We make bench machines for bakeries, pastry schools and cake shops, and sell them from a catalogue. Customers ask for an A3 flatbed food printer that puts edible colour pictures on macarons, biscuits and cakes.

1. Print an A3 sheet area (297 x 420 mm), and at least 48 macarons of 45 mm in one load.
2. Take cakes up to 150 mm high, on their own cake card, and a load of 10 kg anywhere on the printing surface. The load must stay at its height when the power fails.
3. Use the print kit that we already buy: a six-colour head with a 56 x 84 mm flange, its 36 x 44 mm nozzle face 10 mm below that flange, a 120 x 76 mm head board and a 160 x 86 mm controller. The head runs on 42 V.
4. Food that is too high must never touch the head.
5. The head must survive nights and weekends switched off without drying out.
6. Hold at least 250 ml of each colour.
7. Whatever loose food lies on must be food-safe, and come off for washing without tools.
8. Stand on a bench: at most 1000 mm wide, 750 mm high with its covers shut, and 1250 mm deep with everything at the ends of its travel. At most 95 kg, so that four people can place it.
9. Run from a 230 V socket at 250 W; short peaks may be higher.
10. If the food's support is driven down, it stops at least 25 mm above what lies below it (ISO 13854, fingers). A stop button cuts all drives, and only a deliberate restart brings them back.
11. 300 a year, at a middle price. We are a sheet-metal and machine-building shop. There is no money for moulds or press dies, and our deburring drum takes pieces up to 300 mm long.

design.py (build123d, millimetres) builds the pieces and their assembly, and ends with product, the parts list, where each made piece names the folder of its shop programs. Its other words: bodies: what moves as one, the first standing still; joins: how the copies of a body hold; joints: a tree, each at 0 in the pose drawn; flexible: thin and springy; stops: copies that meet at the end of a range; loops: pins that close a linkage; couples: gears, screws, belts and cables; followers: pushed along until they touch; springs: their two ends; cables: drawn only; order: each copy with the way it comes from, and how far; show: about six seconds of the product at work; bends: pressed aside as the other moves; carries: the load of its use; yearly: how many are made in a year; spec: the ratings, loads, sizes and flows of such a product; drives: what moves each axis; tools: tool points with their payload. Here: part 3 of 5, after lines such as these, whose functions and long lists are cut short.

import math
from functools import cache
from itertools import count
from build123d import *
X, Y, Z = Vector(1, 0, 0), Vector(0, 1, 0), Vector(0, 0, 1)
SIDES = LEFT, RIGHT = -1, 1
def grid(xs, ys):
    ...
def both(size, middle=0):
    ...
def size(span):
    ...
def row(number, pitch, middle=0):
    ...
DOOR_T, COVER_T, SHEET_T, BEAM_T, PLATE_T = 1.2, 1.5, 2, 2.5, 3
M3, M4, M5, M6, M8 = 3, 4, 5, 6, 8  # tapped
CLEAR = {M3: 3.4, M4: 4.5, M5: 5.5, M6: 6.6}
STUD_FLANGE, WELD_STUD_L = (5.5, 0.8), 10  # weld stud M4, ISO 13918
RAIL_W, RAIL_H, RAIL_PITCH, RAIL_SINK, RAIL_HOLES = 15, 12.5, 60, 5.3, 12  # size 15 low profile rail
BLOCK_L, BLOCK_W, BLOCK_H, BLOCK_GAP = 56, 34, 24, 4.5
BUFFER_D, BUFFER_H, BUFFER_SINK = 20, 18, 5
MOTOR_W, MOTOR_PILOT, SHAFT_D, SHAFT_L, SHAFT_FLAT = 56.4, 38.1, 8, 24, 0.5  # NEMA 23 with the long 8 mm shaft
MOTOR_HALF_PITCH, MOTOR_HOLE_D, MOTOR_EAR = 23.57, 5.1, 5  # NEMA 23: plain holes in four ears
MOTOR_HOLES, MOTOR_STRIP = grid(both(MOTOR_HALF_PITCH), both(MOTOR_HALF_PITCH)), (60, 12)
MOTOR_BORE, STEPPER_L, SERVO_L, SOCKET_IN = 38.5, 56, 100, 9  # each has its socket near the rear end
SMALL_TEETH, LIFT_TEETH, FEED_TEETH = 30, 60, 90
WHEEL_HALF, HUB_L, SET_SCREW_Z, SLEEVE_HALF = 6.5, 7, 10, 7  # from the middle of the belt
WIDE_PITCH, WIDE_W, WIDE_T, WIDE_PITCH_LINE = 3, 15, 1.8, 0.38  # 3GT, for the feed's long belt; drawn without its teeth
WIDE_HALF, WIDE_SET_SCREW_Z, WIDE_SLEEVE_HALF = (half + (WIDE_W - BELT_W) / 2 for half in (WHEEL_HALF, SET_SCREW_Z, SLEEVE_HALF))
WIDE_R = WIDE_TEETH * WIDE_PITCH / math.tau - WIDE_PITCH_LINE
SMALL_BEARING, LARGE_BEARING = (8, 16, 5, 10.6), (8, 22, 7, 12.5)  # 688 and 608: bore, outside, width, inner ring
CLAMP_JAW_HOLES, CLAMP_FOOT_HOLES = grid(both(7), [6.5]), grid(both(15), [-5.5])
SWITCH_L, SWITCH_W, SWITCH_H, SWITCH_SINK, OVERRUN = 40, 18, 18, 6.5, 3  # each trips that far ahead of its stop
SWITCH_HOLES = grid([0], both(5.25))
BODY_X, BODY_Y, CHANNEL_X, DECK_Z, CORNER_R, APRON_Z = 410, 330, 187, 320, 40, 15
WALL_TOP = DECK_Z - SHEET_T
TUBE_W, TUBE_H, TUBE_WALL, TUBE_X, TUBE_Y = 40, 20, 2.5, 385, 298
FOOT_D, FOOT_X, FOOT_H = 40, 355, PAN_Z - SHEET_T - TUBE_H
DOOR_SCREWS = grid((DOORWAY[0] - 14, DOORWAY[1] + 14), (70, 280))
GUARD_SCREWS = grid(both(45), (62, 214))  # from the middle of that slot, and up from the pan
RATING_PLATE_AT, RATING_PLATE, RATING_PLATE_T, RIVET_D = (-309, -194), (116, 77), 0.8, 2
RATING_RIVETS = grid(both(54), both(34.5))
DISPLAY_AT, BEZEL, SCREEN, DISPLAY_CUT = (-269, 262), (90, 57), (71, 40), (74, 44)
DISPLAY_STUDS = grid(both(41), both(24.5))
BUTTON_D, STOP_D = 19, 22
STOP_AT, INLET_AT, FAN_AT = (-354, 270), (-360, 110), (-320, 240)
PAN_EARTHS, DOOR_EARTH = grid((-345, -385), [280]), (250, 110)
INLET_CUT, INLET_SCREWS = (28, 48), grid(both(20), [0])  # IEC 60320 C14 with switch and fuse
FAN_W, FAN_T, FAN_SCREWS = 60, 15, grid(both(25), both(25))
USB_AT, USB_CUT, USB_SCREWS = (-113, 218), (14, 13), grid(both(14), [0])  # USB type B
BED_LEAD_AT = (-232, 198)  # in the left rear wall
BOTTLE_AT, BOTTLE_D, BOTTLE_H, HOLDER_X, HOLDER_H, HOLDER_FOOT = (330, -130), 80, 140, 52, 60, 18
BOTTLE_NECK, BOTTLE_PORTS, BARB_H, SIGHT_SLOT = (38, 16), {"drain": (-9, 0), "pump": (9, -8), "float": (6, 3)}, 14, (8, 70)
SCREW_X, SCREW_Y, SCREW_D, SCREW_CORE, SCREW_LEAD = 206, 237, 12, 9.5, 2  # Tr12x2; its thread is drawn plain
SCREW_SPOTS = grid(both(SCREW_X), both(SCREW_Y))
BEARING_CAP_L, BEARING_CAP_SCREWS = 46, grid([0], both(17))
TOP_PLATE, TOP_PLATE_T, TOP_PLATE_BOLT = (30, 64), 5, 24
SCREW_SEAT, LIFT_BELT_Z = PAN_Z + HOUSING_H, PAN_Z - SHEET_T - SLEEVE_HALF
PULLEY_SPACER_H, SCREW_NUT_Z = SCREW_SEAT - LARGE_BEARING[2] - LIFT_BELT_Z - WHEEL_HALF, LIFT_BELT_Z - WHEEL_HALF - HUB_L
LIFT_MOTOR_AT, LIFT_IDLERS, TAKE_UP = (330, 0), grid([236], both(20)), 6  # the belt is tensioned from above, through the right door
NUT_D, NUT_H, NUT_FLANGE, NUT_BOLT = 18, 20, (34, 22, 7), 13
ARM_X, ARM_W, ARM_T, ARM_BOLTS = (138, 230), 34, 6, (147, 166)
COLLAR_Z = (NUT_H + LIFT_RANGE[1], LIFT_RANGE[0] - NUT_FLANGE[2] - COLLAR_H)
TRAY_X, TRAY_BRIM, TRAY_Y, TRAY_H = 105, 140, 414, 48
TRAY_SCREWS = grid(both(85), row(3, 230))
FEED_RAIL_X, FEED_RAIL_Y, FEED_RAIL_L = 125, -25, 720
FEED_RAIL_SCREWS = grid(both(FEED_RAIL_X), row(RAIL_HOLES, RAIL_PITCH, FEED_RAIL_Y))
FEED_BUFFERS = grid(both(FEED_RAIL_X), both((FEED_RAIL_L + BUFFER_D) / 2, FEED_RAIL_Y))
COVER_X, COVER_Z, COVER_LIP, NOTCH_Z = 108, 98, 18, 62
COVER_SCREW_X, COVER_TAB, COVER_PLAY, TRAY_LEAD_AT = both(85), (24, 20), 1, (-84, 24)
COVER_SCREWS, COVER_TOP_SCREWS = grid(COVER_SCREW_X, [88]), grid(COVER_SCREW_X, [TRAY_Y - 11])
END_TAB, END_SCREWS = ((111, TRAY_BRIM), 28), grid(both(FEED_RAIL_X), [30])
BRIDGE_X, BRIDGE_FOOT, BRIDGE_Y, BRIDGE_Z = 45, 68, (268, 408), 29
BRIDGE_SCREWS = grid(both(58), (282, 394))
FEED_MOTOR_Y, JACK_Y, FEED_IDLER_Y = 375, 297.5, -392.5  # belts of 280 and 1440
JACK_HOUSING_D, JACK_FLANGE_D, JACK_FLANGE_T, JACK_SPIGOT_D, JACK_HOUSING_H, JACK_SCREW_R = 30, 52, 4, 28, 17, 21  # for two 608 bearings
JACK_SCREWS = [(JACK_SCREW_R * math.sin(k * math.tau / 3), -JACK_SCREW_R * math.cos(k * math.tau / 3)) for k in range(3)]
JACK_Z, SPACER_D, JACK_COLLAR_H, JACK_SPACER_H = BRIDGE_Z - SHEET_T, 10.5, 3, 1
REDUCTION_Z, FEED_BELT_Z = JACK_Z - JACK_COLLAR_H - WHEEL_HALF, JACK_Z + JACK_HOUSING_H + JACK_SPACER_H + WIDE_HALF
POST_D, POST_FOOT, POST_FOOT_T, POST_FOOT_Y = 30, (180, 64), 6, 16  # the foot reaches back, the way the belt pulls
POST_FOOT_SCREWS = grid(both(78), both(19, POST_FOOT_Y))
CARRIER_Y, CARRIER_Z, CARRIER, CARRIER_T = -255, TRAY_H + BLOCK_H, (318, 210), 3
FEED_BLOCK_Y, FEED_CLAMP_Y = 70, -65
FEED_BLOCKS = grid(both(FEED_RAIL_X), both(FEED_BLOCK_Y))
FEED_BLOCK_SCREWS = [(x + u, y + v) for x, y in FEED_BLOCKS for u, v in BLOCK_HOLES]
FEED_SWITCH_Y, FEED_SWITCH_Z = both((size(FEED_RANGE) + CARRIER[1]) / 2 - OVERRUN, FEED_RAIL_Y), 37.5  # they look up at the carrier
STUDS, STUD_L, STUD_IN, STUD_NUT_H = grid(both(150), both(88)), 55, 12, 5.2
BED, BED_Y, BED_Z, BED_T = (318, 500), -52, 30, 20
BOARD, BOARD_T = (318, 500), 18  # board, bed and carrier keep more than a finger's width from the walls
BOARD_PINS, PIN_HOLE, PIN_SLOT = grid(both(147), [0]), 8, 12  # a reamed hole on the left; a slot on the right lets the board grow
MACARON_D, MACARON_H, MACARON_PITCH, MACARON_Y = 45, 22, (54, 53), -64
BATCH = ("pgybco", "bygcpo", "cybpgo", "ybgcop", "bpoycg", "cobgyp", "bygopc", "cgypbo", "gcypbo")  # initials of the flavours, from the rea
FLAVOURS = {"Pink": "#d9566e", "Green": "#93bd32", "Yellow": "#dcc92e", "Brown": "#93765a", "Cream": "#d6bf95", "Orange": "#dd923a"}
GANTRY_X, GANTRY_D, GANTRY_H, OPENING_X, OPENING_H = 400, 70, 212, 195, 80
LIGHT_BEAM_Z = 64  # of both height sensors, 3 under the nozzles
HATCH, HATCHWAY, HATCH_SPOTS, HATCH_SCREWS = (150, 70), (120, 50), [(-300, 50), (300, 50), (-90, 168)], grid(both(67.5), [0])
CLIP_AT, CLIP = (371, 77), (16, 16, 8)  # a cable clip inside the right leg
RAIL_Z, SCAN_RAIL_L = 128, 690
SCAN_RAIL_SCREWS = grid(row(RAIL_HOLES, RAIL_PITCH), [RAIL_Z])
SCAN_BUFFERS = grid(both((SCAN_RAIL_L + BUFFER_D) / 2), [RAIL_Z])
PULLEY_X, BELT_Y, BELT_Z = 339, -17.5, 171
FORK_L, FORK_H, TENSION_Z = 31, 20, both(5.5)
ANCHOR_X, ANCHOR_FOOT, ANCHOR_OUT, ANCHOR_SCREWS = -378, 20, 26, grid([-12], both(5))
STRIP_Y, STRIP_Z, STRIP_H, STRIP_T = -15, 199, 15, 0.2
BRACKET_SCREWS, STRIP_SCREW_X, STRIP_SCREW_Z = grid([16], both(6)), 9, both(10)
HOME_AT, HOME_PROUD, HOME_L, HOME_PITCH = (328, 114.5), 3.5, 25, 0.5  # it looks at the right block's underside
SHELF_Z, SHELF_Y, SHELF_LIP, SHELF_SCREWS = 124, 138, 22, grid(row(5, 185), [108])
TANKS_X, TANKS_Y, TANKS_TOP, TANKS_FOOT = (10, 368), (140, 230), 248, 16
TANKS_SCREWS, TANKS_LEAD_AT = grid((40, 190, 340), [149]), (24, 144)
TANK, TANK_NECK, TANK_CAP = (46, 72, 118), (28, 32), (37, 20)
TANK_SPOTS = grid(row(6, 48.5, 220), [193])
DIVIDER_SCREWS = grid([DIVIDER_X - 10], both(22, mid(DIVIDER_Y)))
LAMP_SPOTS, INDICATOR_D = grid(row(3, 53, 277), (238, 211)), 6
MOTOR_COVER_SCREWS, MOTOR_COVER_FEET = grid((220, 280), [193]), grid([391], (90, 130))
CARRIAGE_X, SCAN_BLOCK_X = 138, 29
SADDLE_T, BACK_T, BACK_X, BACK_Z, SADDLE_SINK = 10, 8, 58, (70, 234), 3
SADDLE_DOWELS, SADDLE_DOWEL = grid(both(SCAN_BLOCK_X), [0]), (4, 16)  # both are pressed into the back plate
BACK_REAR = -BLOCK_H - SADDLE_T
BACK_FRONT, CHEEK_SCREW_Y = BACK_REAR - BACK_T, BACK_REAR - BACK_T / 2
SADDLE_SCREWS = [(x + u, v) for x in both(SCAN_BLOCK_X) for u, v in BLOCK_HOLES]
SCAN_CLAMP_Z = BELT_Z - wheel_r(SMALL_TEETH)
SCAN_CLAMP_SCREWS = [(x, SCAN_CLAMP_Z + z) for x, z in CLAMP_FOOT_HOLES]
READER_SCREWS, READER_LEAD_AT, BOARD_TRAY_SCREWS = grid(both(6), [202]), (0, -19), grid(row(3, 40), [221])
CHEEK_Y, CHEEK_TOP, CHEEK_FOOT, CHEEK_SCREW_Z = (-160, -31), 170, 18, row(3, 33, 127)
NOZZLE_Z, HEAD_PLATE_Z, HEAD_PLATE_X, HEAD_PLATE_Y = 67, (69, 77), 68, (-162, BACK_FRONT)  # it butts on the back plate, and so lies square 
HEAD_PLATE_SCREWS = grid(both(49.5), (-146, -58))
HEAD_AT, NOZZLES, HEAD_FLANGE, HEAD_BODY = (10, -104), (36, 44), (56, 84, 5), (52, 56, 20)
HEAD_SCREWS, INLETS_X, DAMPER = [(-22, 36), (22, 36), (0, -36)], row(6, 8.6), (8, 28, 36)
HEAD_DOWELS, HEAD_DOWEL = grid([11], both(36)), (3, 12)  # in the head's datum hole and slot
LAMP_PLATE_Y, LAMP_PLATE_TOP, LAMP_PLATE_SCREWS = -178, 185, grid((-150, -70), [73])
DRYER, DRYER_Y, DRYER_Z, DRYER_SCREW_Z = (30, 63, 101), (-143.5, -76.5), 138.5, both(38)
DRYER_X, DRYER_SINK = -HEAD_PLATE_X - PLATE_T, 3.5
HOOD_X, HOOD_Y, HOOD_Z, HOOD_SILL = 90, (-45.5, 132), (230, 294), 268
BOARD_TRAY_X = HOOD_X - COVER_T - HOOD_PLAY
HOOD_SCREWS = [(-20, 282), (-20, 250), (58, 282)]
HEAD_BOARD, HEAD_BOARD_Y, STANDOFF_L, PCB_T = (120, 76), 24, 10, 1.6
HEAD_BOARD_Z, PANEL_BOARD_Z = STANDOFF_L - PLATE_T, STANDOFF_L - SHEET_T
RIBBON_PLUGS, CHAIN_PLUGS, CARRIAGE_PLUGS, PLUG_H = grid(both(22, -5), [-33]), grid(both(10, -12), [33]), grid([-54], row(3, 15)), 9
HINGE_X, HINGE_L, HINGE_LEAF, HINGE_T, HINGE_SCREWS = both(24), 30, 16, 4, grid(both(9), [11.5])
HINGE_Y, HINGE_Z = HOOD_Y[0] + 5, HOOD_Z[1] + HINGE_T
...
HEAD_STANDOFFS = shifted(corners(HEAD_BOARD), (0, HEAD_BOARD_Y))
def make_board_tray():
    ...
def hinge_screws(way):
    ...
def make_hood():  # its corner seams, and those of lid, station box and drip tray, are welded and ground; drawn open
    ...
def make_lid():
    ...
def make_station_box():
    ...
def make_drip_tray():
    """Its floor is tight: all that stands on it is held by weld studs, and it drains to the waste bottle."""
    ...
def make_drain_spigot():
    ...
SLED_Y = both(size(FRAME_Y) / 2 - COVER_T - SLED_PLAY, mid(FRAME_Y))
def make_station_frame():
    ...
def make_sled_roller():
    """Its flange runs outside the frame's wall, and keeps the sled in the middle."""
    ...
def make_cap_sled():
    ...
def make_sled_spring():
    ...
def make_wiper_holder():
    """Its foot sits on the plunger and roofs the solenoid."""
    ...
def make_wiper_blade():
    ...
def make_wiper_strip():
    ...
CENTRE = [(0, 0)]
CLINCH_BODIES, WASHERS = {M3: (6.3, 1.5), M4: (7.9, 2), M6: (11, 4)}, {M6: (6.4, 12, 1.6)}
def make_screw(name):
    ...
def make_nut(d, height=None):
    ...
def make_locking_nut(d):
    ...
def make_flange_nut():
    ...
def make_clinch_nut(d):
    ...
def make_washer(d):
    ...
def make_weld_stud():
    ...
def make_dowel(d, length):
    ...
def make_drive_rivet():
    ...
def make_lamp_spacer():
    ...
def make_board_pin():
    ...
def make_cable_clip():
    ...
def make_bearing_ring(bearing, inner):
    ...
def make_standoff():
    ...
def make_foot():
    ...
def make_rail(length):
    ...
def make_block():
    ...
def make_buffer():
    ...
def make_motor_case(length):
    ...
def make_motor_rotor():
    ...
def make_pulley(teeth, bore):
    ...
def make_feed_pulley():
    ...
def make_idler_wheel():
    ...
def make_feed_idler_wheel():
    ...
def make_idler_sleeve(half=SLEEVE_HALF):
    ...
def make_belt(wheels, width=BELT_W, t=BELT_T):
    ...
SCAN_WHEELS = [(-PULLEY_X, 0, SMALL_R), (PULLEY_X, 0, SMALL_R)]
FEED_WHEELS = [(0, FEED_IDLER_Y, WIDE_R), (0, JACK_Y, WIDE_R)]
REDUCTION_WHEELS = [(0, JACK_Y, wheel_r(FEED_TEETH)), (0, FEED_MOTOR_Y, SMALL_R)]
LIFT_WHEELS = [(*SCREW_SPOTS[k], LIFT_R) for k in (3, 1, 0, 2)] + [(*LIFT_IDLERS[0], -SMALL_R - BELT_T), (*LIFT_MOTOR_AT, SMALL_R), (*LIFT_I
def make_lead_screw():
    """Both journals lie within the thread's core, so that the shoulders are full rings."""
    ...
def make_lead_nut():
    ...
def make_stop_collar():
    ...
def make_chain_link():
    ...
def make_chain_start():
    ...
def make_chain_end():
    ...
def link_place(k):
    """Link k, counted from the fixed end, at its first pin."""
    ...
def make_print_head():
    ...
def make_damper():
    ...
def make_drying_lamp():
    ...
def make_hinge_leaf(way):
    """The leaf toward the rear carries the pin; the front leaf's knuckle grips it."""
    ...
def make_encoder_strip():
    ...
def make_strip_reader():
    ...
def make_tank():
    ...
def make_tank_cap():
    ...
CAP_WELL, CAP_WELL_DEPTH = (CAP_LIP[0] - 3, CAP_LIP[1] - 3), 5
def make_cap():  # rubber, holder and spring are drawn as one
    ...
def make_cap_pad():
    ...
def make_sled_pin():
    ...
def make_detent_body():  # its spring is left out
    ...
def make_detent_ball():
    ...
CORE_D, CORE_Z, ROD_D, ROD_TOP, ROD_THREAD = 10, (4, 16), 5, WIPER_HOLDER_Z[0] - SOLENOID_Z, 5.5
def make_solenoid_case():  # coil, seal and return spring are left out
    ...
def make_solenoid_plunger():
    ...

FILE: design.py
def make_pump():
    with BuildPart() as pump:
        windows((40, 50), 3, [(4, 0)], Z, 0, 2, Mode.ADD)
        slab((-16, -14), both(18), (0, PUMP_AXIS + 17))
        pegs(40, [(0, PUMP_AXIS)], -X, -16, 20)  # roller head
        pegs(28, [(0, PUMP_AXIS)], X, -14, 46)  # motor
        pegs(5, PUMP_PORTS, -Z, PUMP_TOP, 10)  # inlet and outlet
        holes(STUD_FLANGE[0] + 0.5, PUMP_STUDS, Z, 0, 2)
    return pump.part


def make_waste_bottle():
    d, h, (neck, rise) = BOTTLE_D, BOTTLE_H, BOTTLE_NECK
    with BuildPart() as bottle:
        turned([(0, 0), (d, 0), (d, h - 16), (neck, h), (neck, h + rise), (neck - 4, h + rise), (neck - 4, h - 1), (d - 3, h - 17), (d - 3, 1.5), (0, 1.5)])
    return bottle.part


def make_bottle_cap():
    neck, (drain, pump, stem) = BOTTLE_NECK[0], BOTTLE_PORTS.values()
    with BuildPart() as cap:
        turned([(neck, -12), (neck + 4, -12), (neck + 4, 2), (0, 2), (0, 0), (neck, 0)])
        for place, d in ((drain, DRAIN_D), (pump, 3.5)):
            pegs(d, [place], Z, 0, BARB_H)  # hose barbs
            holes(0.7 * d, [place], Z, 0, BARB_H)
        pegs(6, [stem], -Z, 6, 56)  # float switch
        pegs(16, [stem], -Z, -34, 14)
        holes(1.5, [(-2, 12)], Z, 0, 2)  # vent
    return cap.part


@cache
def make_macaron():
    r, h = MACARON_D / 2, MACARON_H
    with BuildPart() as macaron:
        with BuildSketch(Plane.XZ):
            with BuildLine():
                Line((0, 0), (r - 8, 0))
                ThreePointArc((r - 8, 0), (r - 2.5, 2), (r - 0.5, 5.5))
                ThreePointArc((r - 0.5, 5.5), (r, 7.5), (r - 2, 9.5))  # foot of the lower shell
                ThreePointArc((r - 2, 9.5), (r - 1.5, 10.5), (r - 2, 11.5))  # filling
                ThreePointArc((r - 2, 11.5), (r, 13.5), (r - 0.5, 15.5))
                ThreePointArc((r - 0.5, 15.5), (r - 2.5, 18.8), (r - 8, h - 1.2))
                RadiusArc((r - 8, h - 1.2), (0, h), -90)
                Line((0, h), (0, 0))
            make_face()
        revolve(axis=Axis.Z)
    return macaron.part


# Bought electrics
@cache
def make_switch():
    with BuildPart() as switch:
        slab((-8, SWITCH_L - 8), both(SWITCH_W / 2), (0, SWITCH_H))
        with Locations(*spots(SWITCH_HOLES, Z, SWITCH_H)):
            CounterBoreHole(CLEAR[M3] / 2, 3, SWITCH_SINK)
    return switch.part


def make_home_sensor():
    with BuildPart() as sensor:
        pegs(M5, CENTRE, -Z, HOME_PROUD, HOME_L)
    return sensor.part


@cache
def make_beam_sensor():
    with BuildPart() as sensor:
        hexagon(10, (0, 3))
        pegs(M6, CENTRE, -Z, 0, 20)
        holes(3, CENTRE, -Z, 3, 1)  # lens
    return sensor.part


def make_height_sensor():
    """Its beam leaves the left face at z = 0."""
    w, d, h = EYE
    with BuildPart() as sensor:
        windows((w, d), 1.5, CENTRE, -Z, 5, h, Mode.ADD)
        holes(6, CENTRE, X, -w / 2, 0.5)  # lens
        holes(M3, shifted(EYE_SCREWS, (0, -LIGHT_BEAM_Z)), Y, -d / 2, 6)
    return sensor.part


def make_button():
    with BuildPart() as button:
        turned([(0, -26), (BUTTON_D, -26), (BUTTON_D, 0), (22, 0), (22, 1), (19, 2.5), (15, 2.5), (15, 1), (14, 1), (14, 4), (12, 5), (0, 5)])
    return button.part


def make_stop_button():
    with BuildPart() as button:
        turned([(0, -36), (STOP_D, -36), (STOP_D, 0), (28, 0), (28, 6), (18, 6), (18, 12), (30, 12), (30, 18), (22, 22), (0, 23)])
    return button.part


def make_indicator():
    with BuildPart() as lamp:
        turned([(0, -11), (INDICATOR_D - 1, -11), (INDICATOR_D + 0.8, -COVER_T - 0.1), (INDICATOR_D, -COVER_T - 0.1), (INDICATOR_D, 0), (8, 0), (8, 1), (5, 3), (0, 3.5)])
    return lamp.part


def make_display():
    with BuildPart() as display:
        windows(BEZEL, 1, CENTRE, Z, 0, 3, Mode.ADD)
        windows((DISPLAY_CUT[0] - 1, DISPLAY_CUT[1] - 1), 1, CENTRE, -Z, 0, 16, Mode.ADD)
        windows(SCREEN, 0.5, CENTRE, -Z, 3, 2.5)
        pegs(M3, DISPLAY_STUDS, -Z, 0, 7)
    return display.part


def make_screen():
    with BuildPart() as screen:
        windows(SCREEN, 0.5, CENTRE, Z, 0.5, 1.5, Mode.ADD)
    return screen.part


def make_mains_inlet():
    with BuildPart() as inlet:
        windows((50, 58), 5, CENTRE, Z, 0, 3, Mode.ADD)
        windows((INLET_CUT[0] - 1, INLET_CUT[1] - 1), 2, CENTRE, -Z, 0, 26, Mode.ADD)
        windows((24, 16), 2, [(0, -12)], -Z, 3, 17)
        pegs(2.5, [(-7, -14), (7, -14), (0, -10)], Z, -14, 14)
        windows((20, 11), 1, [(0, 17)], Z, 3, 4, Mode.ADD)  # switch
        windows((22, 7), 1, [(0, 4)], Z, 3, 1, Mode.ADD)  # fuse drawer
        holes(CLEAR[M3], INLET_SCREWS, Z, 0, 3)
    return inlet.part


def make_inlet_boot():
    w, h = INLET_CUT
    with BuildPart() as boot:
        windows((w + 3, h + 3), 4, CENTRE, -Z, -COVER_T, 38, Mode.ADD)
        windows((w - 1, h - 1), 2, CENTRE, -Z, -COVER_T, 36)
        holes(16, [(0, -9)], -Z, -COVER_T, 38)
    return boot.part


def make_usb_socket():
    with BuildPart() as socket:
        windows((36, 16), 5, CENTRE, -Z, 0, 8, Mode.ADD)
        windows((16, 15), 2, CENTRE, -Z, 0, 24, Mode.ADD)
        windows((8.5, 7.8), 1, CENTRE, -Z, 0, 9)
        holes(M3, USB_SCREWS, -Z, 0, 8)
    return socket.part

def make_fan():
    with BuildPart() as fan:
        windows((FAN_W, FAN_W), 4, CENTRE, Z, 0, FAN_T, Mode.ADD)
        Hole(FAN_W / 2 - 2)
        pegs(24, CENTRE, Z, 1, FAN_T - 1)
        with Locations((0, 0, FAN_T - 1)), PolarLocations(0, 2, 45, 180):
            Box(FAN_W, 3, 2)
        with Locations((0, 0, 7)), PolarLocations(19, 7):
            Box(16, 12, 1, rotation=(35, 0, 0))
        holes(M3, FAN_SCREWS, Z, 0, FAN_T)
    return fan.part


@cache
def make_earth_lug():
    with BuildPart() as lug:
        Cylinder(4, 1, align=UPRIGHT)
        slab(both(2), (0, 16), (0, 1))
        slab(both(2), (8, 16), (0, 4))
        Hole(CLEAR[M4] / 2)
    return lug.part


def make_supply(case, d, fixings):
    w, h, t = case
    with BuildPart() as supply:
        Box(w, h, t, align=UPRIGHT)
        slab(both(TERMINAL_IN, TERMINAL_IN - w / 2), both(h / 2 - 3), (TERMINAL_H, t), CUT)  # terminal strip
        holes(5, grid([TERMINAL_IN - w / 2], TERMINALS), -Z, TERMINAL_H, 1)
        for x in row(int(w / 12) - 2, 10, 6):
            slab(both(2, x), both(h / 2 - 12), (t - 1, t), CUT)  # vents
        holes(d, fixings, Z, 0, 5)
    return supply.part


def make_terminal_cover():
    w, d, h = 2 * TERMINAL_IN, 72, SUPPLY[2] - TERMINAL_H
    with BuildPart() as cover:
        Box(w, d, h, align=UPRIGHT)
        Box(w - 2, d - 2, h - 1, align=UPRIGHT, mode=CUT)
        holes(6.5, grid([0], TERMINALS), -Z, h, 1)
    return cover.part


@cache
def make_driver():
    w, h, t = DRIVER
    with BuildPart() as driver:
        Box(w, h, t - 10, align=UPRIGHT)
        slab(both(w / 2), both(DRIVER_EAR + 6), (0, 3))
        for y in ((-46, -8), (8, 46)):
            slab((-4, 10), y, (t - 10, t))  # plugs: power and motor, signals
        for z in row(6, 9, 35):
            slab((-w / 2, 8 - w / 2), both(h / 2), both(3, z), CUT)  # fins
        holes(CLEAR[M4], grid([0], both(DRIVER_EAR)), Z, 0, 3)
    return driver.part


def make_main_board():
    w, h = MAIN_BOARD
    with BuildPart() as board:
        Box(w, h, PCB_T, align=UPRIGHT)
        for x, y, chip in ((-20, 0, 24), (20, 6, 14), (45, -8, 10)):
            slab(both(chip / 2, x), both(chip / 2, y), (PCB_T, 4))
        windows((16, 7), 0.5, MAIN_PLUGS, Z, PCB_T, PLUG_H - PCB_T, Mode.ADD)  # keyed sockets
        pegs(8, grid([-60], row(3, 12)), Z, PCB_T, 12)
        holes(3.2, corners(MAIN_BOARD), Z, 0, PCB_T)
    return board.part


def make_head_board():
    w, h = HEAD_BOARD
    with BuildPart() as board:
        Box(w, h, PCB_T, align=UPRIGHT)
        slab((40, 43), both(24), (PCB_T, 26))
        for z in row(5, 5, 15.5):
            slab((43, 57), both(24), both(0.5, z))  # heat sink
        for sizes, plugs in (((36, 6), RIBBON_PLUGS), ((14, 6), CHAIN_PLUGS), ((6, 10), CARRIAGE_PLUGS)):
            windows(sizes, 0.5, plugs, Z, PCB_T, PLUG_H - PCB_T, Mode.ADD)  # keyed sockets
        slab(both(10, -10), both(10), (PCB_T, 4))
        holes(3.2, corners(HEAD_BOARD), Z, 0, PCB_T)
    return board.part


# Places
O, FLIP = Location(), Rot(180, 0, 0)
LIFT_MOTOR, FEED_MOTOR = PAN * Pos(*LIFT_MOTOR_AT) * FLIP, LIFT * Pos(0, FEED_MOTOR_Y, BRIDGE_Z) * FLIP
SCAN_MOTOR, JACK = DECK * facing((PULLEY_X, BEAM_T, BELT_Z), -Y), LIFT * Pos(0, JACK_Y, JACK_Z)
SCREW_PULLEYS = [Pos(x, y, LIFT_BELT_Z) * FLIP for x, y in SCREW_SPOTS]
SMALL_PULLEYS = [Pos(*LIFT_MOTOR_AT, LIFT_BELT_Z) * FLIP, LIFT * Pos(0, FEED_MOTOR_Y, REDUCTION_Z) * FLIP, DECK * facing((PULLEY_X, BELT_Y, BELT_Z), Y)]
LARGE_PULLEY, FEED_PULLEY, FEED_IDLER = LIFT * Pos(0, JACK_Y, REDUCTION_Z) * FLIP, LIFT * Pos(0, JACK_Y, FEED_BELT_Z), LIFT * Pos(0, FEED_IDLER_Y, FEED_BELT_Z)
IDLERS = [*[Pos(x, y, LIFT_BELT_Z) for x, y in LIFT_IDLERS], DECK * facing((-PULLEY_X, BELT_Y, BELT_Z), -Y)]
SMALL_BEARINGS = [DECK * Pos(x, y) for x, y in SCREW_SPOTS]
LARGE_BEARINGS = [Pos(x, y, SCREW_SEAT - LARGE_BEARING[2]) for x, y in SCREW_SPOTS] + [JACK, JACK * Pos(0, 0, JACK_HOUSING_H - LARGE_BEARING[2])]
CLAMPS = FEED_CLAMP, SCAN_CLAMP = [FEED * Plane((WIDE_R, FEED_CLAMP_Y, 0), x_dir=-Y, z_dir=-Z).location, CARRIAGE * Plane((0, BACK_REAR, SCAN_CLAMP_Z), x_dir=-X, z_dir=Y).location]
SWITCHES = [PANEL * Pos(u, v, -SHEET_T) * FLIP for u, v in LIFT_SWITCHES]
SWITCHES += [LIFT * facing((TRAY_X - SHEET_T, y, FEED_SWITCH_Z), -X, Z) for y in FEED_SWITCH_Y]
HOME, POST = DECK * facing((HOME_AT[0], 0, HOME_AT[1]), -Y), LIFT * Pos(0, FEED_IDLER_Y, SHEET_T)
GLANDS = [facing((BED_LEAD_AT[0], BODY_Y - COVER_T, BED_LEAD_AT[1]), -Y), LIFT * facing((TRAY_LEAD_AT[0], TRAY_Y, TRAY_LEAD_AT[1]), -Y)]
EARTHS = [(PAN * Pos(*place) * Rot(0, 0, 180), SHEET_T) for place in PAN_EARTHS] + [(facing((-BODY_X, *DOOR_EARTH), X), DOOR_T)]  # on the bare inside of a sheet that thick
GANTRY_FEET = [DECK * Pos(side * OPENING_X, GANTRY_D / 2) * Rot(0, 0, 90 - 90 * side) for side in SIDES]
STRIP_ENDS = [DECK * Pos(side * GANTRY_X, 0, STRIP_Z) * Rot(0, 90 + 90 * side, 0) for side in SIDES]
DISPLAY, INLET = facing((DISPLAY_AT[0], -BODY_Y, DISPLAY_AT[1]), -Y), facing((INLET_AT[0], BODY_Y, INLET_AT[1]), Y, -X)
HEAD, CAP = CARRIAGE * Pos(*HEAD_AT, HEAD_PLATE_Z[1]), DECK * Pos(*CAP_AT, SLED_Z)
ROLLERS = [DECK * facing(p, way) for y, way in zip(SLED_Y, (-Y, Y)) for p in spots(SLED_PINS, way, y)]
DETENT = DECK * Pos(*DETENT_AT, HEAD_PLATE_Z[0] + DETENT_PROUD - DETENT_STROKE)
WIPER, PLUNGER, EYE_PLACE = DECK * Pos(WIPER_X, HEAD_AT[1]), DECK * Pos(*SOLENOID_AT, SOLENOID_Z), DECK * Pos(EYE_X, EYE_Y, LIGHT_BEAM_Z)
STATION_STUDS = [(FRAME_STUDS, Z, COVER_T, COVER_T), (shifted(PUMP_STUDS, PUMP_AT), Z, COVER_T, 2), (DRIP_STUDS, -Z, 0, SHEET_T)]  # places, way, level, what they pass through
BOTTLE_TOP = PAN * Pos(*BOTTLE_AT, BOTTLE_H + BOTTLE_NECK[1])
BOARD_TRAY, MACARON_Z = CARRIAGE * Pos(0, 0, BACK_Z[1]), BED_Z + BED_T + BOARD_T
MACARON_SPOTS = {flavour: [(x, y) for y, line in zip(row(9, -MACARON_PITCH[1], MACARON_Y), BATCH) for x, letter in zip(row(6, MACARON_PITCH[0]), line) if letter == flavour[0].lower()] for flavour in FLAVOURS}

# Self-clinching nuts, by the sheet that they are pressed into: thread, frame, places, the way they look, the level of that face
CLINCHED = {
    "Base pan-1": [(M4, PAN, PAN_NUTS, -Z, -SHEET_T)],
    "Left wall-1": [(M3, O, DOOR_SCREWS, X, COVER_T - BODY_X), (M3, O, shifted(INLET_SCREWS, INLET_AT), -Y, BODY_Y - COVER_T)],
    "Right wall-1": [(M3, O, DOOR_SCREWS, -X, BODY_X - COVER_T)],
    "Screw guard-1": [(M3, GUARD, GUARD_SCREWS, Z, COVER_T)],
    "Left deck-1": [(M4, DECK, on_side(LEFT, TOP_PLATE_SCREWS), -Z, -SHEET_T)],
    "Right deck-1": [(M4, DECK, on_side(RIGHT, TOP_PLATE_SCREWS), -Z, -SHEET_T)],
    "Tray stay-1": [(M4, PANEL, STAY_SCREWS, -Z, -2 * SHEET_T)],
    "Electronics tray-1": [(M4, PANEL, DRIVER_SCREWS, -Z, -SHEET_T), (M3, PANEL, LIFT_SWITCH_SCREWS, Z, 0)],
    "Lift plate-1": [(M6, LIFT, ARM_SCREWS + TRAY_SCREWS, -Z, -PLATE_T)],
    "Feed tray-1": [(M4, LIFT, BRIDGE_SCREWS, -Z, 0), (M6, LIFT, POST_FOOT_NUTS, -Z, 0), (M3, LIFT, FEED_SWITCH_SCREWS, X, TRAY_X), (M4, LIFT, END_SCREWS, Y, SHEET_T - TRAY_Y)],
    "Drive bridge-1": [(M4, JACK, JACK_SCREWS, -Z, 0)],
    "Feed cover-1": [(M3, LIFT, COVER_SCREWS, Y, COVER_T - TRAY_Y)],
    "Rear plate-1": [(M3, LIFT, COVER_TOP_SCREWS, -Z, COVER_Z - COVER_T - SHEET_T)],
    "Gantry beam-1": [(M4, DECK, ANCHOR_NUTS, Y, BEAM_T), (M4, DECK, SCAN_MOTOR_NUTS, -Y, 0)],
    **{f"Gantry foot-{k}": [(M6, place, FOOT_NUTS, Z, PLATE_T)] for k, place in enumerate(GANTRY_FEET, 1)},
    "Gantry back-1": [(d, DECK, places, -Y, GANTRY_D - SHEET_T) for d, places in ((M4, SHELF_SCREWS + MOTOR_COVER_SCREWS), (M3, HATCH_NUTS))],
    **{f"Strip bracket-{k}": [(M3, place, grid([STRIP_SCREW_X], STRIP_SCREW_Z), Y, STRIP_Y + SHEET_T)] for k, place in enumerate(STRIP_ENDS, 1)},
    "Rear shelf-1": [(M4, DECK, SHELF_NUTS, -Z, SHELF_Z - SHEET_T)],
    "Tank housing-1": [(M3, DECK, TANKS_SCREWS, Z, SHELF_Z + COVER_T)],
    "Tank divider-1": [(M3, DECK, DIVIDER_SCREWS, Z, SHELF_Z + COVER_T)],
    "Motor cover-1": [(M3, DECK, MOTOR_COVER_FEET, Z, SHELF_Z + COVER_T)],
    "Board tray-1": [(M4, CARRIAGE, BOARD_TRAY_SCREWS, Y, BACK_REAR + PLATE_T), (M4, BOARD_TRAY, BOARD_TRAY_NUTS, -Z, -PLATE_T),
                     *[(M3, CARRIAGE, HOOD_SCREWS, -X * side, side * (BOARD_TRAY_X - PLATE_T)) for side in SIDES]],
    "Station box-1": [(M3, DECK, BOX_SCREWS, Z, COVER_T)],
    "Wiper holder-1": [(M3, WIPER, WIPER_SCREWS, X, 0)],
    "Cap sled-1": [(M3, CAP, CAP_SCREWS, -Z, -SHEET_T)],
}

# Screws by their job: standard part, number.  Set screws, the lead screws' foot nuts and the screws of rails, blocks and motors go in with thread locker.
SCREWS = {
    "Door screw": ("ISO7380 M3x6", 8), "Housing screw": ("ISO4762 M5x12", 8), "Top plate screw": ("ISO7380 M4x10", 8), "Nut screw": ("ISO4762 M4x12", 8),
    "Arm screw": ("ISO4762 M6x14", 8), "Motor screw": ("ISO4762 M4x10", 12), "Set screw": ("ISO4026 M4x5", 9), "Lift idler axle": ("ISO7380 M5x25", 2),
    "Tray screw": ("ISO4762 M6x10", 6), "Feed rail screw": ("ISO4762 M4x14", 24), "Buffer screw": ("ISO7380 M4x20", 6), "Bridge screw": ("ISO4762 M4x6", 4),
    "Jack screw": ("ISO4762 M4x8", 3), "Post screw": ("ISO4762 M6x16", 1), "Post foot screw": ("ISO4762 M6x14", 4), "Feed idler axle": ("ISO7380 M5x30", 1), "Switch screw": ("ISO4762 M3x16", 8),
    "Jaw screw": ("ISO4762 M3x12", 4), "Feed clamp screw": ("ISO7380 M4x12", 2), "Carrier screw": ("ISO7380 M4x8", 16), "Levelling stud": (f"ROD M6x{STUD_L}", 4),
    "End screw": ("ISO7380 M4x8", 2), "Cover screw": ("ISO7380 M3x6", 4), "Gantry bolt": ("ISO4762 M6x12", 8), "Scan rail screw": ("ISO4762 M4x16", 12), "Anchor screw": ("ISO7380 M4x8", 2),
    "Tension screw": ("ISO4762 M3x20", 2), "Scan idler axle": ("ISO7380 M5x25", 1), "Bracket screw": ("ISO7380 M3x6", 4), "Strip screw": ("ISO7380 M3x6", 4),
    "Shelf screw": ("ISO7380 M4x6", 5), "Motor cover screw": ("ISO7380 M4x6", 2), "Shelf foot screw": ("ISO7380 M3x6", 7), "Chain screw": ("ISO7380 M4x10", 4),
    "Saddle screw": ("ISO4762 M4x20", 8), "Scan clamp screw": ("ISO4762 M4x16", 2), "Reader screw": ("ISO4762 M3x12", 2), "Board tray screw": ("ISO7380 M4x14", 3),
    "Cheek screw": ("ISO7380 M4x12", 3), "Spacer screw": ("ISO7380 M4x8", 3), "Head plate screw": ("ISO4762 M4x8", 4), "Lamp plate screw": ("ISO7380 M3x10", 2),
    "Lamp screw": ("ISO4762 M3x30", 4), "Head screw": ("ISO4762 M3x12", 3), "Board screw": ("ISO7380 M3x6", 12), "Hood screw": ("ISO7380 M3x8", 6),
    "Hinge screw": ("ISO7380 M3x5", 8), "Box screw": ("ISO7380 M3x6", 3), "Solenoid screw": ("ISO7380 M3x6", 2), "Sensor screw": ("ISO7380 M3x6", 2),
    "Cap screw": ("ISO4762 M3x8", 2), "Wiper screw": ("ISO7380 M3x6", 2), "Holder screw": ("ISO7380 M4x6", 2), "Panel screw": ("ISO7380 M4x6", 3),
    "Supply screw": ("ISO7380 M4x6", 4), "Head supply screw": ("ISO7380 M3x5", 2), "Driver screw": ("ISO7380 M4x8", 6), "Inlet screw": ("ISO7380 M3x6", 2),
    "Fan screw": ("ISO7380 M3x8", 4), "Socket screw": ("ISO7380 M3x8", 2), "Stay screw": ("ISO7380 M4x6", 2),
    "Guard screw": ("ISO7380 M3x6", 4), "Bearing cap screw": ("ISO7380 M4x10", 8), "Hatch screw": ("ISO7380 M3x6", 6), "Clip screw": ("ISO7380 M3x6", 1),
}


def placed(piece, frame, points, way, level):
    return [frame * facing(p, way) * piece for p in spots(points, way, level)]


def screws(job, frame, points, way, level):
    """Screws whose heads bear at that level and look along way."""
    return placed(make_screw(SCREWS[job][0]), frame, points, way, level)


def clinch_nuts(d):
    return [nut for sites in CLINCHED.values() for thread, *site in sites if thread == d for nut in placed(make_clinch_nut(d), *site)]


def set_screw(pulley, bore, level=SET_SCREW_Z):
    return screws("Set screw", pulley, [(0, level)], X, bore / 2 - SHAFT_FLAT + 5)[0]


if __name__ == "__main__":
    assembly = Compound(children=[
        PAN * make_base_pan(),  # Base pan-1
        *placed(make_cross_tube(), O, grid([0], both(TUBE_Y)), Z, FOOT_H),  # Cross tube
        O * make_left_wall(),  # Left wall-1
        O * make_right_wall(),  # Right wall-1
        DECK * make_left_deck(),  # Left deck-1
        DECK * make_right_deck(),  # Right deck-1
        Pos(PANEL_X + SHEET_T, 0, WALL_TOP) * make_tray_stay(),  # Tray stay-1
        *clinch_nuts(M3),  # M3 clinch nut
        *clinch_nuts(M4),  # M4 clinch nut
        *clinch_nuts(M6),  # M6 clinch nut
        *placed(make_foot(), O, grid(both(FOOT_X), both(TUBE_Y)), Z, 0),  # Foot
        Pos(-BODY_X - DOOR_T, 0, 0) * make_left_door(),  # Left door-1
        Pos(BODY_X, 0, 0) * make_right_door(),  # Right door-1
        *[s for side in SIDES for s in screws("Door screw", O, DOOR_SCREWS, X * side, side * (BODY_X + DOOR_T))],  # Door screw
        GUARD * make_screw_guard(),  # Screw guard-1
        *screws("Guard screw", GUARD, GUARD_SCREWS, -Z, -COVER_T),  # Guard screw
        DECK * Pos(*RATING_PLATE_AT) * make_rating_plate(),  # Rating plate-1
        *placed(make_drive_rivet(), DECK * Pos(*RATING_PLATE_AT), RATING_RIVETS, Z, RATING_PLATE_T),  # Drive rivet

        *placed(make_bearing_housing(), PAN, SCREW_SPOTS, Z, 0),  # Bearing housing
        *screws("Housing screw", PAN, HOUSING_SCREWS, -Z, -SHEET_T),  # Housing screw
        *[place * make_bearing_ring(LARGE_BEARING, False) for place in LARGE_BEARINGS],  # Large outer ring
        *[place * make_bearing_ring(LARGE_BEARING, True) for place in LARGE_BEARINGS],  # Large inner ring
        *placed(make_lead_screw(), O, SCREW_SPOTS, Z, SCREW_SEAT),  # Lead screw
        *placed(make_bearing_cap(), O, SCREW_SPOTS, Z, SCREW_SEAT),  # Bearing cap
        *[s for spot in SCREW_SPOTS for s in screws("Bearing cap screw", Pos(*spot), BEARING_CAP_SCREWS, Z, SCREW_SEAT + PLATE_T)],  # Bearing cap screw
        *placed(make_pulley_spacer(), O, SCREW_SPOTS, Z, LIFT_BELT_Z + WHEEL_HALF),  # Pulley spacer
        *placed(make_nut(M8, M8 / 2), O, SCREW_SPOTS, -Z, SCREW_NUT_Z),  # Foot nut
        *[c for z in COLLAR_Z for c in placed(make_stop_collar(), LIFT, grid(both(SCREW_X), [-SCREW_Y]), Z, z)],  # Stop collar
        *placed(make_top_bearing_plate(), DECK, SCREW_SPOTS, Z, 0),  # Top bearing plate
        *screws("Top plate screw", DECK, TOP_PLATE_SCREWS, Z, TOP_PLATE_T),  # Top plate screw
        *[place * make_bearing_ring(SMALL_BEARING, False) for place in SMALL_BEARINGS],  # Small outer ring
        *[place * make_bearing_ring(SMALL_BEARING, True) for place in SMALL_BEARINGS],  # Small inner ring
        *[place * make_pulley(LIFT_TEETH, LARGE_BEARING[0]) for place in SCREW_PULLEYS],  # Lift pulley
        *[place * make_pulley(SMALL_TEETH, SHAFT_D) for place in SMALL_PULLEYS],  # Small pulley
        LARGE_PULLEY * make_pulley(FEED_TEETH, SHAFT_D),  # Large pulley-1
        FEED_PULLEY * make_feed_pulley(),  # Feed pulley-1
        *[set_screw(place, LARGE_BEARING[0]) for place in SCREW_PULLEYS],  # Set screw
        *[set_screw(place, SHAFT_D) for place in SMALL_PULLEYS + [LARGE_PULLEY]],  # Set screw
        set_screw(FEED_PULLEY, SHAFT_D, WIDE_SET_SCREW_Z),  # Set screw-9
        *[place * make_motor_case(STEPPER_L) for place in (LIFT_MOTOR, FEED_MOTOR)],  # Stepper case
        *[place * make_motor_rotor() for place in (LIFT_MOTOR, FEED_MOTOR)],  # Stepper rotor
        SCAN_MOTOR * make_motor_case(SERVO_L),  # Servo case-1
        SCAN_MOTOR * make_motor_rotor(),  # Servo rotor-1
        *[s for place in (LIFT_MOTOR, FEED_MOTOR, SCAN_MOTOR) for s in screws("Motor screw", place, MOTOR_HOLES, -Z, -MOTOR_EAR)],  # Motor screw
        *[s for place in (LIFT_MOTOR, FEED_MOTOR) for s in placed(make_motor_strip(), place, grid([0], both(MOTOR_HALF_PITCH)), Z, SHEET_T)],  # Motor strip
        *[place * make_idler_wheel() for place in IDLERS],  # Idler wheel
        *[place * make_idler_sleeve() for place in IDLERS],  # Idler sleeve
        *screws("Lift idler axle", O, LIFT_IDLERS, -Z, LIFT_BELT_Z - SLEEVE_HALF),  # Lift idler axle
        *placed(make_locking_nut(M5), PAN, LIFT_IDLERS, Z, 0),  # Axle nut
        Pos(0, 0, LIFT_BELT_Z) * make_belt(LIFT_WHEELS),  # Lift belt-1

        LIFT * make_lift_plate(),  # Lift plate-1
        *[LIFT * Pos(x, y) * Rot(0, 0, 180 * (x < 0)) * make_lift_arm() for x, y in SCREW_SPOTS],  # Lift arm
        *placed(make_lead_nut(), LIFT, SCREW_SPOTS, Z, 0),  # Lead nut
        *screws("Nut screw", LIFT, [(x + u, y) for x, y in SCREW_SPOTS for u in both(NUT_BOLT)], Z, ARM_T),  # Nut screw
        *screws("Arm screw", LIFT, ARM_SCREWS, Z, ARM_T),  # Arm screw
        LIFT * make_feed_tray(),  # Feed tray-1
        LIFT * facing((0, -TRAY_Y, 0), -Y) * make_front_plate(),  # Front plate-1
        *screws("End screw", LIFT, END_SCREWS, -Y, -TRAY_Y - SHEET_T),  # End screw
        LIFT * facing((0, TRAY_Y + SHEET_T, 0), -Y) * make_rear_plate(),  # Rear plate-1
        *placed(make_nut_bar(), LIFT, grid(both(FEED_RAIL_X), [FEED_RAIL_Y]), Z, TRAY_H - SHEET_T),  # Nut bar
        *screws("Tray screw", LIFT, TRAY_SCREWS, Z, SHEET_T),  # Tray screw
        *[LIFT * Pos(x, FEED_RAIL_Y, TRAY_H) * Rot(0, 0, 90) * make_rail(FEED_RAIL_L) for x in both(FEED_RAIL_X)],  # Feed rail
        *screws("Feed rail screw", LIFT, FEED_RAIL_SCREWS, Z, TRAY_H + RAIL_H - RAIL_SINK),  # Feed rail screw
        *placed(make_buffer(), LIFT, FEED_BUFFERS, Z, TRAY_H),  # Buffer
        *screws("Buffer screw", LIFT, FEED_BUFFERS, Z, TRAY_H + BUFFER_H - BUFFER_SINK),  # Buffer screw
        LIFT * make_drive_bridge(),  # Drive bridge-1
        *screws("Bridge screw", LIFT, BRIDGE_SCREWS, Z, 2 * SHEET_T),  # Bridge screw
        JACK * make_jack_housing(),  # Jack housing-1
        *screws("Jack screw", JACK, JACK_SCREWS, Z, SHEET_T + JACK_FLANGE_T),  # Jack screw
        JACK * make_jack_shaft(),  # Jack shaft-1
        JACK * Pos(0, 0, JACK_HOUSING_H) * make_jack_spacer(),  # Jack spacer-1
        LIFT * Pos(0, 0, REDUCTION_Z) * make_belt(REDUCTION_WHEELS),  # Reduction belt-1
        LIFT * Pos(0, 0, FEED_BELT_Z) * make_belt(FEED_WHEELS, WIDE_W, WIDE_T),  # Feed belt-1
        POST * make_post_foot(),  # Post foot-1
        *screws("Post foot screw", POST, POST_FOOT_SCREWS, Z, POST_FOOT_T),  # Post foot screw
        POST * Pos(0, 0, POST_FOOT_T) * make_idler_post(),  # Idler post-1
        *screws("Post screw", POST, CENTRE, -Z, 0),  # Post screw
        FEED_IDLER * make_feed_idler_wheel(),  # Feed idler wheel-1
        FEED_IDLER * make_idler_sleeve(WIDE_SLEEVE_HALF),  # Feed idler sleeve-1
        *screws("Feed idler axle", FEED_IDLER, CENTRE, Z, WIDE_SLEEVE_HALF),  # Feed idler axle
        LIFT * Pos(0, 0, COVER_Z) * make_feed_cover(),  # Feed cover-1
        *screws("Cover screw", LIFT, COVER_SCREWS, -Y, -TRAY_Y - SHEET_T),  # Cover screw
        *screws("Cover screw", LIFT, COVER_TOP_SCREWS, Z, COVER_Z),  # Cover screw
        *[place * make_switch() for place in SWITCHES[:2]],  # Lift switch
        *[place * make_switch() for place in SWITCHES[2:]],  # Feed switch
        *[s for place in SWITCHES for s in screws("Switch screw", place, SWITCH_HOLES, Z, SWITCH_H - SWITCH_SINK)],  # Switch screw

        *[FEED * Pos(x, y, -BLOCK_H) * Rot(0, 0, 90) * make_block() for x, y in FEED_BLOCKS],  # Feed block
        FEED * make_bed_carrier(),  # Bed carrier-1
        *screws("Carrier screw", FEED, FEED_BLOCK_SCREWS, Z, CARRIER_T),  # Carrier screw
        FEED_CLAMP * make_feed_belt_clamp(),  # Feed belt clamp-1
        FEED_CLAMP * make_feed_clamp_jaw(),  # Feed clamp jaw-1
        SCAN_CLAMP * make_belt_clamp(),  # Belt clamp-1
        SCAN_CLAMP * make_clamp_jaw(),  # Clamp jaw-1
        *[s for place in CLAMPS for s in screws("Jaw screw", place, CLAMP_JAW_HOLES, Y, PLATE_T)],  # Jaw screw
        *screws("Feed clamp screw", FEED, FEED_CLAMP_SCREWS, Z, CARRIER_T),  # Feed clamp screw
        *screws("Levelling stud", FEED, STUDS, Z, BED_Z + STUD_IN),  # Levelling stud
        *[n for z in (BED_Z - STUD_NUT_H, CARRIER_T, -STUD_NUT_H) for n in placed(make_nut(M6), FEED, STUDS, Z, z)],  # Stud nut
        FEED * Pos(0, BED_Y, BED_Z) * make_bed(),  # Bed-1
        FEED * Pos(0, BED_Y, BED_Z + BED_T) * make_placing_board(),  # Placing board-1
        *placed(make_board_pin(), FEED, shifted(BOARD_PINS, (0, BED_Y)), -Z, BED_Z + BED_T),  # Board pin
        *placed(make_macaron(), FEED, MACARON_SPOTS["Pink"], Z, MACARON_Z),  # Pink macaron
        *placed(make_macaron(), FEED, MACARON_SPOTS["Green"], Z, MACARON_Z),  # Green macaron
        *placed(make_macaron(), FEED, MACARON_SPOTS["Yellow"], Z, MACARON_Z),  # Yellow macaron

        *placed(make_macaron(), FEED, MACARON_SPOTS["Brown"], Z, MACARON_Z),  # Brown macaron
        *placed(make_macaron(), FEED, MACARON_SPOTS["Cream"], Z, MACARON_Z),  # Cream macaron
        *placed(make_macaron(), FEED, MACARON_SPOTS["Orange"], Z, MACARON_Z),  # Orange macaron

        DECK * make_gantry_beam(),  # Gantry beam-1
        DECK * Pos(0, BEAM_T, RAIL_Z) * make_rail_bar(),  # Rail bar-1
        *[place * make_gantry_foot() for place in GANTRY_FEET],  # Gantry foot
        DECK * Pos(0, GANTRY_D) * make_gantry_back(),  # Gantry back-1
        *placed(make_gantry_hatch(), DECK, HATCH_SPOTS, Y, GANTRY_D),  # Gantry hatch
        *screws("Hatch screw", DECK, HATCH_NUTS, Y, GANTRY_D + DOOR_T),  # Hatch screw
        DECK * Pos(CLIP_AT[0], BEAM_T, CLIP_AT[1]) * make_cable_clip(),  # Cable clip-1
        *screws("Clip screw", DECK, [CLIP_AT], -Y, 0),  # Clip screw
        *[w for place in GANTRY_FEET for w in placed(make_washer(M6), place, FOOT_NUTS, -Z, -SHEET_T)],  # Gantry washer
        *[s for place in GANTRY_FEET for s in screws("Gantry bolt", place, FOOT_NUTS, -Z, -SHEET_T - WASHERS[M6][2])],  # Gantry bolt
        HOME * make_home_sensor(),  # Home sensor-1
        HOME * make_nut(M5, M5 / 2),  # Sensor nut-1
        *[DECK * facing((side * OPENING_X, GANTRY_D / 2, LIGHT_BEAM_Z), -X * side) * make_beam_sensor() for side in SIDES],  # Beam sensor
        DECK * facing((0, 0, RAIL_Z), -Y) * make_rail(SCAN_RAIL_L),  # Scan rail-1
        *screws("Scan rail screw", DECK, SCAN_RAIL_SCREWS, -Y, RAIL_SINK - RAIL_H),  # Scan rail screw
        *placed(make_buffer(), DECK, SCAN_BUFFERS, -Y, 0),  # Buffer
        *screws("Buffer screw", DECK, SCAN_BUFFERS, -Y, BUFFER_SINK - BUFFER_H),  # Buffer screw
        DECK * Pos(ANCHOR_X, 0, BELT_Z) * make_idler_anchor(),  # Idler anchor-1
        *screws("Anchor screw", DECK, ANCHOR_NUTS, -Y, -PLATE_T),  # Anchor screw
        DECK * Pos(-PULLEY_X, BELT_Y, BELT_Z) * make_idler_fork(),  # Idler fork-1
        *screws("Tension screw", DECK * Pos(0, 0, BELT_Z), grid([BELT_Y], TENSION_Z), -X, ANCHOR_X - PLATE_T),  # Tension screw
        *[n for way, x in ((X, ANCHOR_X), (-X, -PULLEY_X - FORK_L), (X, SHEET_T - PULLEY_X - FORK_L)) for n in placed(make_nut(M3), DECK * Pos(0, 0, BELT_Z), grid([BELT_Y], TENSION_Z), way, x)],  # Lock nut
        *screws("Scan idler axle", IDLERS[2], CENTRE, Z, SLEEVE_HALF + SHEET_T),  # Scan idler axle
        *placed(make_locking_nut(M5), IDLERS[2], CENTRE, -Z, -SLEEVE_HALF - SHEET_T),  # Axle nut
        DECK * facing((0, BELT_Y, BELT_Z), -Y) * make_belt(SCAN_WHEELS),  # Scan belt-1
        *[place * make_strip_bracket() for place in STRIP_ENDS],  # Strip bracket
        *[s for place in STRIP_ENDS for s in screws("Bracket screw", place, BRACKET_SCREWS, -X, -SHEET_T)],  # Bracket screw
        DECK * Pos(0, STRIP_Y, STRIP_Z) * make_encoder_strip(),  # Encoder strip-1
        *[place * Pos(STRIP_SCREW_X, STRIP_Y - STRIP_T) * make_strip_clamp() for place in STRIP_ENDS],  # Strip clamp
        *[s for place in STRIP_ENDS for s in screws("Strip screw", place, grid([STRIP_SCREW_X], STRIP_SCREW_Z), -Y, STRIP_Y - STRIP_T - SHEET_T)],  # Strip screw
        DECK * Pos(0, 0, SHELF_Z) * make_rear_shelf(),  # Rear shelf-1
        *screws("Shelf screw", DECK, SHELF_SCREWS, Y, GANTRY_D + SHEET_T),  # Shelf screw
        DECK * Pos(0, 0, SHELF_Z) * make_motor_cover(),  # Motor cover-1
        *screws("Motor cover screw", DECK, MOTOR_COVER_SCREWS, Y, GANTRY_D + COVER_T),  # Motor cover screw
        DECK * Pos(0, 0, SHELF_Z) * make_tank_housing(),  # Tank housing-1
        DECK * Pos(0, 0, SHELF_Z) * make_tank_divider(),  # Tank divider-1
        *screws("Shelf foot screw", DECK, MOTOR_COVER_FEET + TANKS_SCREWS + DIVIDER_SCREWS, -Z, SHELF_Z - SHEET_T),  # Shelf foot screw
        *placed(make_indicator(), DECK, LAMP_SPOTS, -Y, TANKS_Y[0]),  # Level lamp
        *placed(make_tank(), DECK, TANK_SPOTS, Z, SHELF_Z),  # Ink tank
        *placed(make_tank_cap(), DECK, TANK_SPOTS, Z, SHELF_Z + TANK[2] + TANK_NECK[1]),  # Tank cap
        DECK * Pos(CHAIN_START_X, CHAIN_Y, CHAIN_LOW) * Rot(0, 180, 0) * make_chain_start(),  # Chain start-1
        *[link_place(k) * make_chain_link() for k in range(LINKS)],  # Chain link
        link_place(LINKS) * make_chain_end(),  # Chain end-1
        *screws("Chain screw", DECK, SHELF_NUTS, Z, SHELF_Z + 4),  # Chain screw
        *screws("Chain screw", BOARD_TRAY, BOARD_TRAY_NUTS, Z, 4),  # Chain screw

        *placed(make_block(), CARRIAGE, grid(both(SCAN_BLOCK_X), [RAIL_Z]), -Y, 0),  # Scan block
        CARRIAGE * Pos(0, -BLOCK_H, RAIL_Z) * make_saddle(),  # Saddle-1
        CARRIAGE * Pos(0, BACK_REAR) * make_back_plate(),  # Back plate-1
        *placed(make_dowel(*SADDLE_DOWEL), CARRIAGE, shifted(SADDLE_DOWELS, (0, RAIL_Z)), Y, BACK_FRONT + 1),  # Saddle dowel
        *screws("Saddle screw", CARRIAGE, shifted(SADDLE_SCREWS, (0, RAIL_Z)), -Y, BACK_FRONT + SADDLE_SINK),  # Saddle screw
        *screws("Scan clamp screw", CARRIAGE, SCAN_CLAMP_SCREWS, -Y, BACK_FRONT),  # Scan clamp screw
        CARRIAGE * Pos(0, BACK_REAR, STRIP_Z) * make_strip_reader(),  # Strip reader-1
        *screws("Reader screw", CARRIAGE, READER_SCREWS, -Y, BACK_FRONT),  # Reader screw
        BOARD_TRAY * make_board_tray(),  # Board tray-1
        *screws("Board tray screw", CARRIAGE, BOARD_TRAY_SCREWS, -Y, BACK_FRONT),  # Board tray screw
        CARRIAGE * make_left_cheek(),  # Left cheek-1
        CARRIAGE * make_right_cheek(),  # Right cheek-1
        *screws("Cheek screw", CARRIAGE, grid([CHEEK_SCREW_Y], CHEEK_SCREW_Z), X, BACK_X + SHEET_T),  # Cheek screw
        CARRIAGE * Pos(0, 0, HEAD_PLATE_Z[0]) * make_head_plate(),  # Head plate-1
        *screws("Head plate screw", CARRIAGE, HEAD_PLATE_SCREWS, Z, HEAD_PLATE_Z[1] + SHEET_T),  # Head plate screw
        CARRIAGE * Pos(-HEAD_PLATE_X, 0) * make_lamp_plate(),  # Lamp plate-1
        *placed(make_lamp_spacer(), CARRIAGE, grid([CHEEK_SCREW_Y], CHEEK_SCREW_Z), -X, -BACK_X - SHEET_T),  # Lamp spacer
        *screws("Spacer screw", CARRIAGE, grid([CHEEK_SCREW_Y], CHEEK_SCREW_Z), -X, DRYER_X),  # Spacer screw
        *screws("Lamp plate screw", CARRIAGE, LAMP_PLATE_SCREWS, -X, DRYER_X),  # Lamp plate screw
        *placed(make_drying_lamp(), CARRIAGE, grid([DRYER_X], DRYER_Y), Z, DRYER_Z),  # Drying lamp
        *screws("Lamp screw", CARRIAGE, DRYER_SCREWS, -X, DRYER_X - DRYER[0] + DRYER_SINK),  # Lamp screw
        HEAD * make_print_head(),  # Print head-1
        *placed(make_dowel(*HEAD_DOWEL), HEAD, HEAD_DOWELS, Z, 0.5 - size(HEAD_PLATE_Z)),  # Head dowel
        *screws("Head screw", HEAD, HEAD_SCREWS, Z, HEAD_FLANGE[2]),  # Head screw
        *placed(make_damper(), HEAD, grid(INLETS_X, [0]), Z, HEAD_BODY[2]),  # Damper
        *placed(make_standoff(), BOARD_TRAY, HEAD_STANDOFFS, Z, -PLATE_T),  # Standoff
        BOARD_TRAY * Pos(0, HEAD_BOARD_Y, HEAD_BOARD_Z) * make_head_board(),  # Head board-1
        *screws("Board screw", BOARD_TRAY, HEAD_STANDOFFS, Z, HEAD_BOARD_Z + PCB_T),  # Board screw
        CARRIAGE * Pos(0, 0, HOOD_Z[1]) * make_hood(),  # Hood-1
        *[s for side in SIDES for s in screws("Hood screw", CARRIAGE, HOOD_SCREWS, X * side, side * HOOD_X)],  # Hood screw
        CARRIAGE * make_lid(),  # Lid-1
        *placed(make_hinge_leaf(1), CARRIAGE, grid(HINGE_X, [HINGE_Y]), Z, HINGE_Z),  # Hood leaf
        *placed(make_hinge_leaf(-1), CARRIAGE, grid(HINGE_X, [HINGE_Y]), Z, HINGE_Z),  # Lid leaf
        *screws("Hinge screw", CARRIAGE, hinge_screws(1) + hinge_screws(-1), -Z, HOOD_Z[1] - COVER_T),  # Hinge screw

        DECK * make_station_box(),  # Station box-1
        *screws("Box screw", DECK, BOX_SCREWS, -Z, -SHEET_T),  # Box screw
        DECK * make_drip_tray(),  # Drip tray-1
        DECK * Pos(*DRAIN_AT, COVER_T - DRAIN_L) * make_drain_spigot(),  # Drain spigot-1
        *[s for places, way, level, _ in STATION_STUDS for s in placed(make_weld_stud(), DECK, places, way, level)],  # Weld stud
        *[n for places, way, level, t in STATION_STUDS for n in placed(make_flange_nut(), DECK, places, way, level + way.Z * t)],  # Station nut
        EYE_PLACE * make_height_sensor(),  # Height sensor-1
        *screws("Sensor screw", DECK, shifted(EYE_SCREWS, (EYE_X, 0)), -Y, DRIP_Y[0]),  # Sensor screw
        DECK * make_station_frame(),  # Station frame-1
        DETENT * make_detent_body(),  # Detent body-1
        DETENT * make_detent_ball(),  # Detent ball-1
        *[n for way, z in ((Z, FRAME_H), (-Z, FRAME_H - COVER_T)) for n in placed(make_nut(M8, M8 / 2), DECK, [DETENT_AT], way, z)],  # Detent nut
        DECK * make_cap_sled(),  # Cap sled-1
        *[place * make_sled_pin() for place in ROLLERS],  # Sled pin
        *[place * Pos(0, 0, (SHOULDER_L - ROLLER_L) / 2) * make_sled_roller() for place in ROLLERS],  # Sled roller
        *[place * Pos(0, 0, -SHEET_T) * FLIP * make_locking_nut(M4) for place in ROLLERS],  # Sled nut
        DECK * facing((SPRING_X[0], SPRING_Y, SPRING_Z), X) * make_sled_spring(),  # Sled spring-1
        CAP * make_cap(),  # Cap-1
        CAP * Pos(0, 0, CAP_H - CAP_WELL_DEPTH) * make_cap_pad(),  # Cap pad-1
        *screws("Cap screw", CAP, CAP_SCREWS, Z, 4),  # Cap screw
        PLUNGER * make_solenoid_case(),  # Solenoid case-1
        PLUNGER * make_solenoid_plunger(),  # Solenoid plunger-1
        *screws("Solenoid screw", PLUNGER, SOLENOID_SCREWS, X, SOLENOID[0] / 2 + COVER_T),  # Solenoid screw
        WIPER * make_wiper_holder(),  # Wiper holder-1
        PLUNGER * Pos(0, 0, ROD_TOP + COVER_T) * make_nut(M3),  # Plunger nut-1
        WIPER * Pos(-COVER_T, 0) * make_wiper_blade(),  # Wiper blade-1
        WIPER * Pos(-2 * COVER_T, 0) * make_wiper_strip(),  # Wiper strip-1
        *screws("Wiper screw", WIPER, WIPER_SCREWS, -X, -3 * COVER_T),  # Wiper screw
        DECK * Pos(*PUMP_AT, COVER_T) * make_pump(),  # Pump-1
        PAN * Pos(*BOTTLE_AT) * make_bottle_holder(),  # Bottle holder-1
        *screws("Holder screw", PAN, shifted(HOLDER_SCREWS, BOTTLE_AT), Z, COVER_T),  # Holder screw
        PAN * Pos(*BOTTLE_AT) * make_waste_bottle(),  # Waste bottle-1
        BOTTLE_TOP * make_bottle_cap(),  # Bottle cap-1

        PANEL * make_electronics_tray(),  # Electronics tray-1
        *screws("Panel screw", PAN, PANEL_SCREWS, Z, SHEET_T),  # Panel screw
        *screws("Stay screw", PANEL, STAY_SCREWS, Z, 0),  # Stay screw
        PANEL * Pos(*SUPPLY_AT) * make_supply(SUPPLY, M4, SUPPLY_SCREWS),  # Main supply-1
        *screws("Supply screw", PANEL, shifted(SUPPLY_SCREWS, SUPPLY_AT), -Z, -SHEET_T),  # Supply screw
        PANEL * Pos(*SUPPLY_AT) * Pos(TERMINAL_IN - SUPPLY[0] / 2, 0, TERMINAL_H) * make_terminal_cover(),  # Main terminal cover-1
        PANEL * Pos(*HEAD_SUPPLY_AT) * make_supply(HEAD_SUPPLY, M3, HEAD_SUPPLY_SCREWS),  # Head supply-1
        *screws("Head supply screw", PANEL, shifted(HEAD_SUPPLY_SCREWS, HEAD_SUPPLY_AT), -Z, -SHEET_T),  # Head supply screw
        PANEL * Pos(*HEAD_SUPPLY_AT) * Pos(TERMINAL_IN - HEAD_SUPPLY[0] / 2, 0, TERMINAL_H) * make_terminal_cover(),  # Head terminal cover-1
        *placed(make_driver(), PANEL, DRIVER_SPOTS[:2], Z, 0),  # Stepper driver
        PANEL * Pos(*DRIVER_SPOTS[2]) * make_driver(),  # Servo driver-1
        *screws("Driver screw", PANEL, DRIVER_SCREWS, Z, 3),  # Driver screw
        *placed(make_standoff(), PANEL, PANEL_STANDOFFS, Z, -SHEET_T),  # Standoff
